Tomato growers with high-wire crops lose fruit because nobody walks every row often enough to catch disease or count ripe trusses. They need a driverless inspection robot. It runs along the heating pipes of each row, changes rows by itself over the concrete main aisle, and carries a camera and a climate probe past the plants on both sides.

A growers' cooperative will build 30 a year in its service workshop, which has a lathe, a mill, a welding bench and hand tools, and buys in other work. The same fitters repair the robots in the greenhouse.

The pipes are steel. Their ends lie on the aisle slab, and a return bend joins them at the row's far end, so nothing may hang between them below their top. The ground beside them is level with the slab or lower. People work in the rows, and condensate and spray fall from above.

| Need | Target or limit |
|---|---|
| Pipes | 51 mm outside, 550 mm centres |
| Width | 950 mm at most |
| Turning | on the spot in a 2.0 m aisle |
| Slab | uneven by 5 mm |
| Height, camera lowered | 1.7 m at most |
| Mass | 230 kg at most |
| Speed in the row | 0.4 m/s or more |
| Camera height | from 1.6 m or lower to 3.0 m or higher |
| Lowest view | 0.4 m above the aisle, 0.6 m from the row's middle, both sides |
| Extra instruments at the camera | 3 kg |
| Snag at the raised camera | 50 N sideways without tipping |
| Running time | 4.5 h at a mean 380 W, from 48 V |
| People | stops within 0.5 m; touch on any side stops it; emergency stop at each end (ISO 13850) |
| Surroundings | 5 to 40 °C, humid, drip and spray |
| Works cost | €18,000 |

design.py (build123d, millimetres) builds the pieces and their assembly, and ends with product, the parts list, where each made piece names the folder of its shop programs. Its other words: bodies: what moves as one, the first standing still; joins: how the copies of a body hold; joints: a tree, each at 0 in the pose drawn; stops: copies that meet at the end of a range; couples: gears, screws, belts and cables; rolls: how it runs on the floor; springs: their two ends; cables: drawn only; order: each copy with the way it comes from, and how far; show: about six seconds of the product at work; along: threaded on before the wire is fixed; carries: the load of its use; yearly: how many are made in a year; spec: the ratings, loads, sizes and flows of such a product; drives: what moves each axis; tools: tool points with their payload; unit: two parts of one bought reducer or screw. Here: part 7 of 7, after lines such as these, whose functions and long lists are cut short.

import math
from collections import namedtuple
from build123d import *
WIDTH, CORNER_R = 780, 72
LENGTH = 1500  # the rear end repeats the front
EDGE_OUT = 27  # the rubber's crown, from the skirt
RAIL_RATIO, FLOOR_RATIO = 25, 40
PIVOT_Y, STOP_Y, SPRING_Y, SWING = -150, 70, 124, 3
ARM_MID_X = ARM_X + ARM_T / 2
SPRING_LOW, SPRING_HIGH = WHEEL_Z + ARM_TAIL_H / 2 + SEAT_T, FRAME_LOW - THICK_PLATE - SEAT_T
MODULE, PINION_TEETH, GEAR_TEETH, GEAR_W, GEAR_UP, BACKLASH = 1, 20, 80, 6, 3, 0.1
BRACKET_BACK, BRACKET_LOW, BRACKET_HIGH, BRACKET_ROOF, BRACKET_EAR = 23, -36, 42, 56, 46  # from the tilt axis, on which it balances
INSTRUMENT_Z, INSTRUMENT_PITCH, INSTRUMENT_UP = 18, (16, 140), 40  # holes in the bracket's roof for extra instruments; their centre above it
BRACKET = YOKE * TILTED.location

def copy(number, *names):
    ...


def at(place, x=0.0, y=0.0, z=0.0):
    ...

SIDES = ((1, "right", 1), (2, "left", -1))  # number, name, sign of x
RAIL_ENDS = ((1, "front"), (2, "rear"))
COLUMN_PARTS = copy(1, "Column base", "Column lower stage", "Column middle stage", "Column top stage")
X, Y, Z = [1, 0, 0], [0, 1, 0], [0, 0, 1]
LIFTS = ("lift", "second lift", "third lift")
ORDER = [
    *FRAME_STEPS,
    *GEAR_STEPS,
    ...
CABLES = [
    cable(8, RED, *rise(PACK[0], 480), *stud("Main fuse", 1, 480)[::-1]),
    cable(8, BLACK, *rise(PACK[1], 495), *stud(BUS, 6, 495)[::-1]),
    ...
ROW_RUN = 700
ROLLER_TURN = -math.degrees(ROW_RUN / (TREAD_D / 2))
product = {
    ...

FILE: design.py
    "couples": [
        *[{"follows": f"{end} output", "drive": f"{end} axle", "between": copy(k, "Motor sprocket", "Axle sprocket"), "belt": f"Chain-{k}"}
          for k, end in RAIL_ENDS],
        *[{"follows": f"{end} rotor", "drive": f"{end} output", "ratio": RAIL_RATIO, "between": copy(k, "Rail motor rotor", "Rail reducer output"),
           "unit": True} for k, end in RAIL_ENDS],
        *[{"follows": f"{side} rotor", "drive": f"{side} wheel", "ratio": FLOOR_RATIO,
           "between": copy(k, "Floor motor rotor", "Floor reducer output"), "unit": True} for k, side, way in SIDES],
        *[{"follows": LIFTS[k], "drive": "lift", "ratio": 1, "between": [COLUMN_PARTS[k + 1], COLUMN_PARTS[k]], "unit": True} for k in (1, 2)],
        {"follows": "pinion", "drive": "pan", "ratio": -GEAR_TEETH / PINION_TEETH, "between": ["Pan pinion-1", "Pan gear-1"]},
    ],
    "springs": [{"copy": f"Wheel spring-{k}", "from": [f"{side} arm", [way * ARM_MID_X, SPRING_Y, SPRING_LOW]],
                 "to": ["chassis", [way * ARM_MID_X, SPRING_Y, SPRING_HIGH]]} for k, side, way in SIDES],
    # These wheels carry it on the aisle; on the pipes the four rollers do
    "rolls": {"along": Y, "wheels": [*[[f"{side} wheel", f"Tyre-{k}"] for k, side, way in SIDES],
                                     *[[f"castor wheel {k}", f"Castor wheel-{k}"] for k in range(1, 5)]]},
    "drives": [
        # These are the motors' own limits. The drivers are set to 15 N m at the axles, 44 N m at the floor wheels, and 0.5 m/s on both.
        *[{"joint": f"{end} axle", "by": copy(k, "Rail motor stator", "Rail motor rotor"), "rated": 29, "peak": 64, "speed": 720, "brake": True}
          for k, end in RAIL_ENDS],
        *[{"joint": f"{side} wheel", "by": copy(k, "Floor motor stator", "Floor motor rotor"), "rated": 24, "peak": 44, "speed": 450, "brake": True}
          for k, side, way in SIDES],
        # 500 N and 45 mm/s at the top, which rises three times as fast as the lower stage.
        # The column needs no brake: its lead screws lock themselves.
        {"joint": "lift", "by": COLUMN_PARTS[:2], "rated": 1500, "peak": 1800, "speed": 15, "brake": False},
        {"joint": "pan", "by": copy(1, "Pan motor", "Pan motor shaft"), "rated": 4, "peak": 8, "speed": 60, "brake": False},
        # The tilt needs no brake either: its worm locks itself.
        {"joint": "tilt", "by": copy(1, "Tilt servo", "Tilt servo output"), "rated": 3, "peak": 6, "speed": 90, "brake": False},
    ],
    "tools": [{"on": "Camera bracket-1", "at": at(BRACKET, 0, BRACKET_HIGH + INSTRUMENT_UP, INSTRUMENT_Z), "payload_kg": 3}],
    "carries": [{"on": ["Camera bracket-1"], "newtons": 30}],
    "cables": CABLES,
    "order": ORDER,
    "show": [
        {"move": {"roll": ROW_RUN, "rear axle": ROLLER_TURN, "front axle": ROLLER_TURN}, "seconds": 1.6},
        {"light": True, "seconds": 0.3},
        {"move": {"tilt": 30}, "seconds": 0.6},
        {"move": {"lift": 400, "tilt": -35}, "seconds": 1.2},
        {"move": {"pan": 180}, "seconds": 1},
        {"move": {"pan": 0, "lift": 0, "tilt": 0}, "seconds": 1.2},
        {"move": {"roll": 0, "rear axle": 0, "front axle": 0}, "seconds": 1.4},
    ],
    "spec": {"grams": 180000, "size": [LENGTH + 2 * EDGE_OUT, WIDTH + 2 * EDGE_OUT, None], "volts": 48, "watts": 380, "run_hours": 4.5},
}
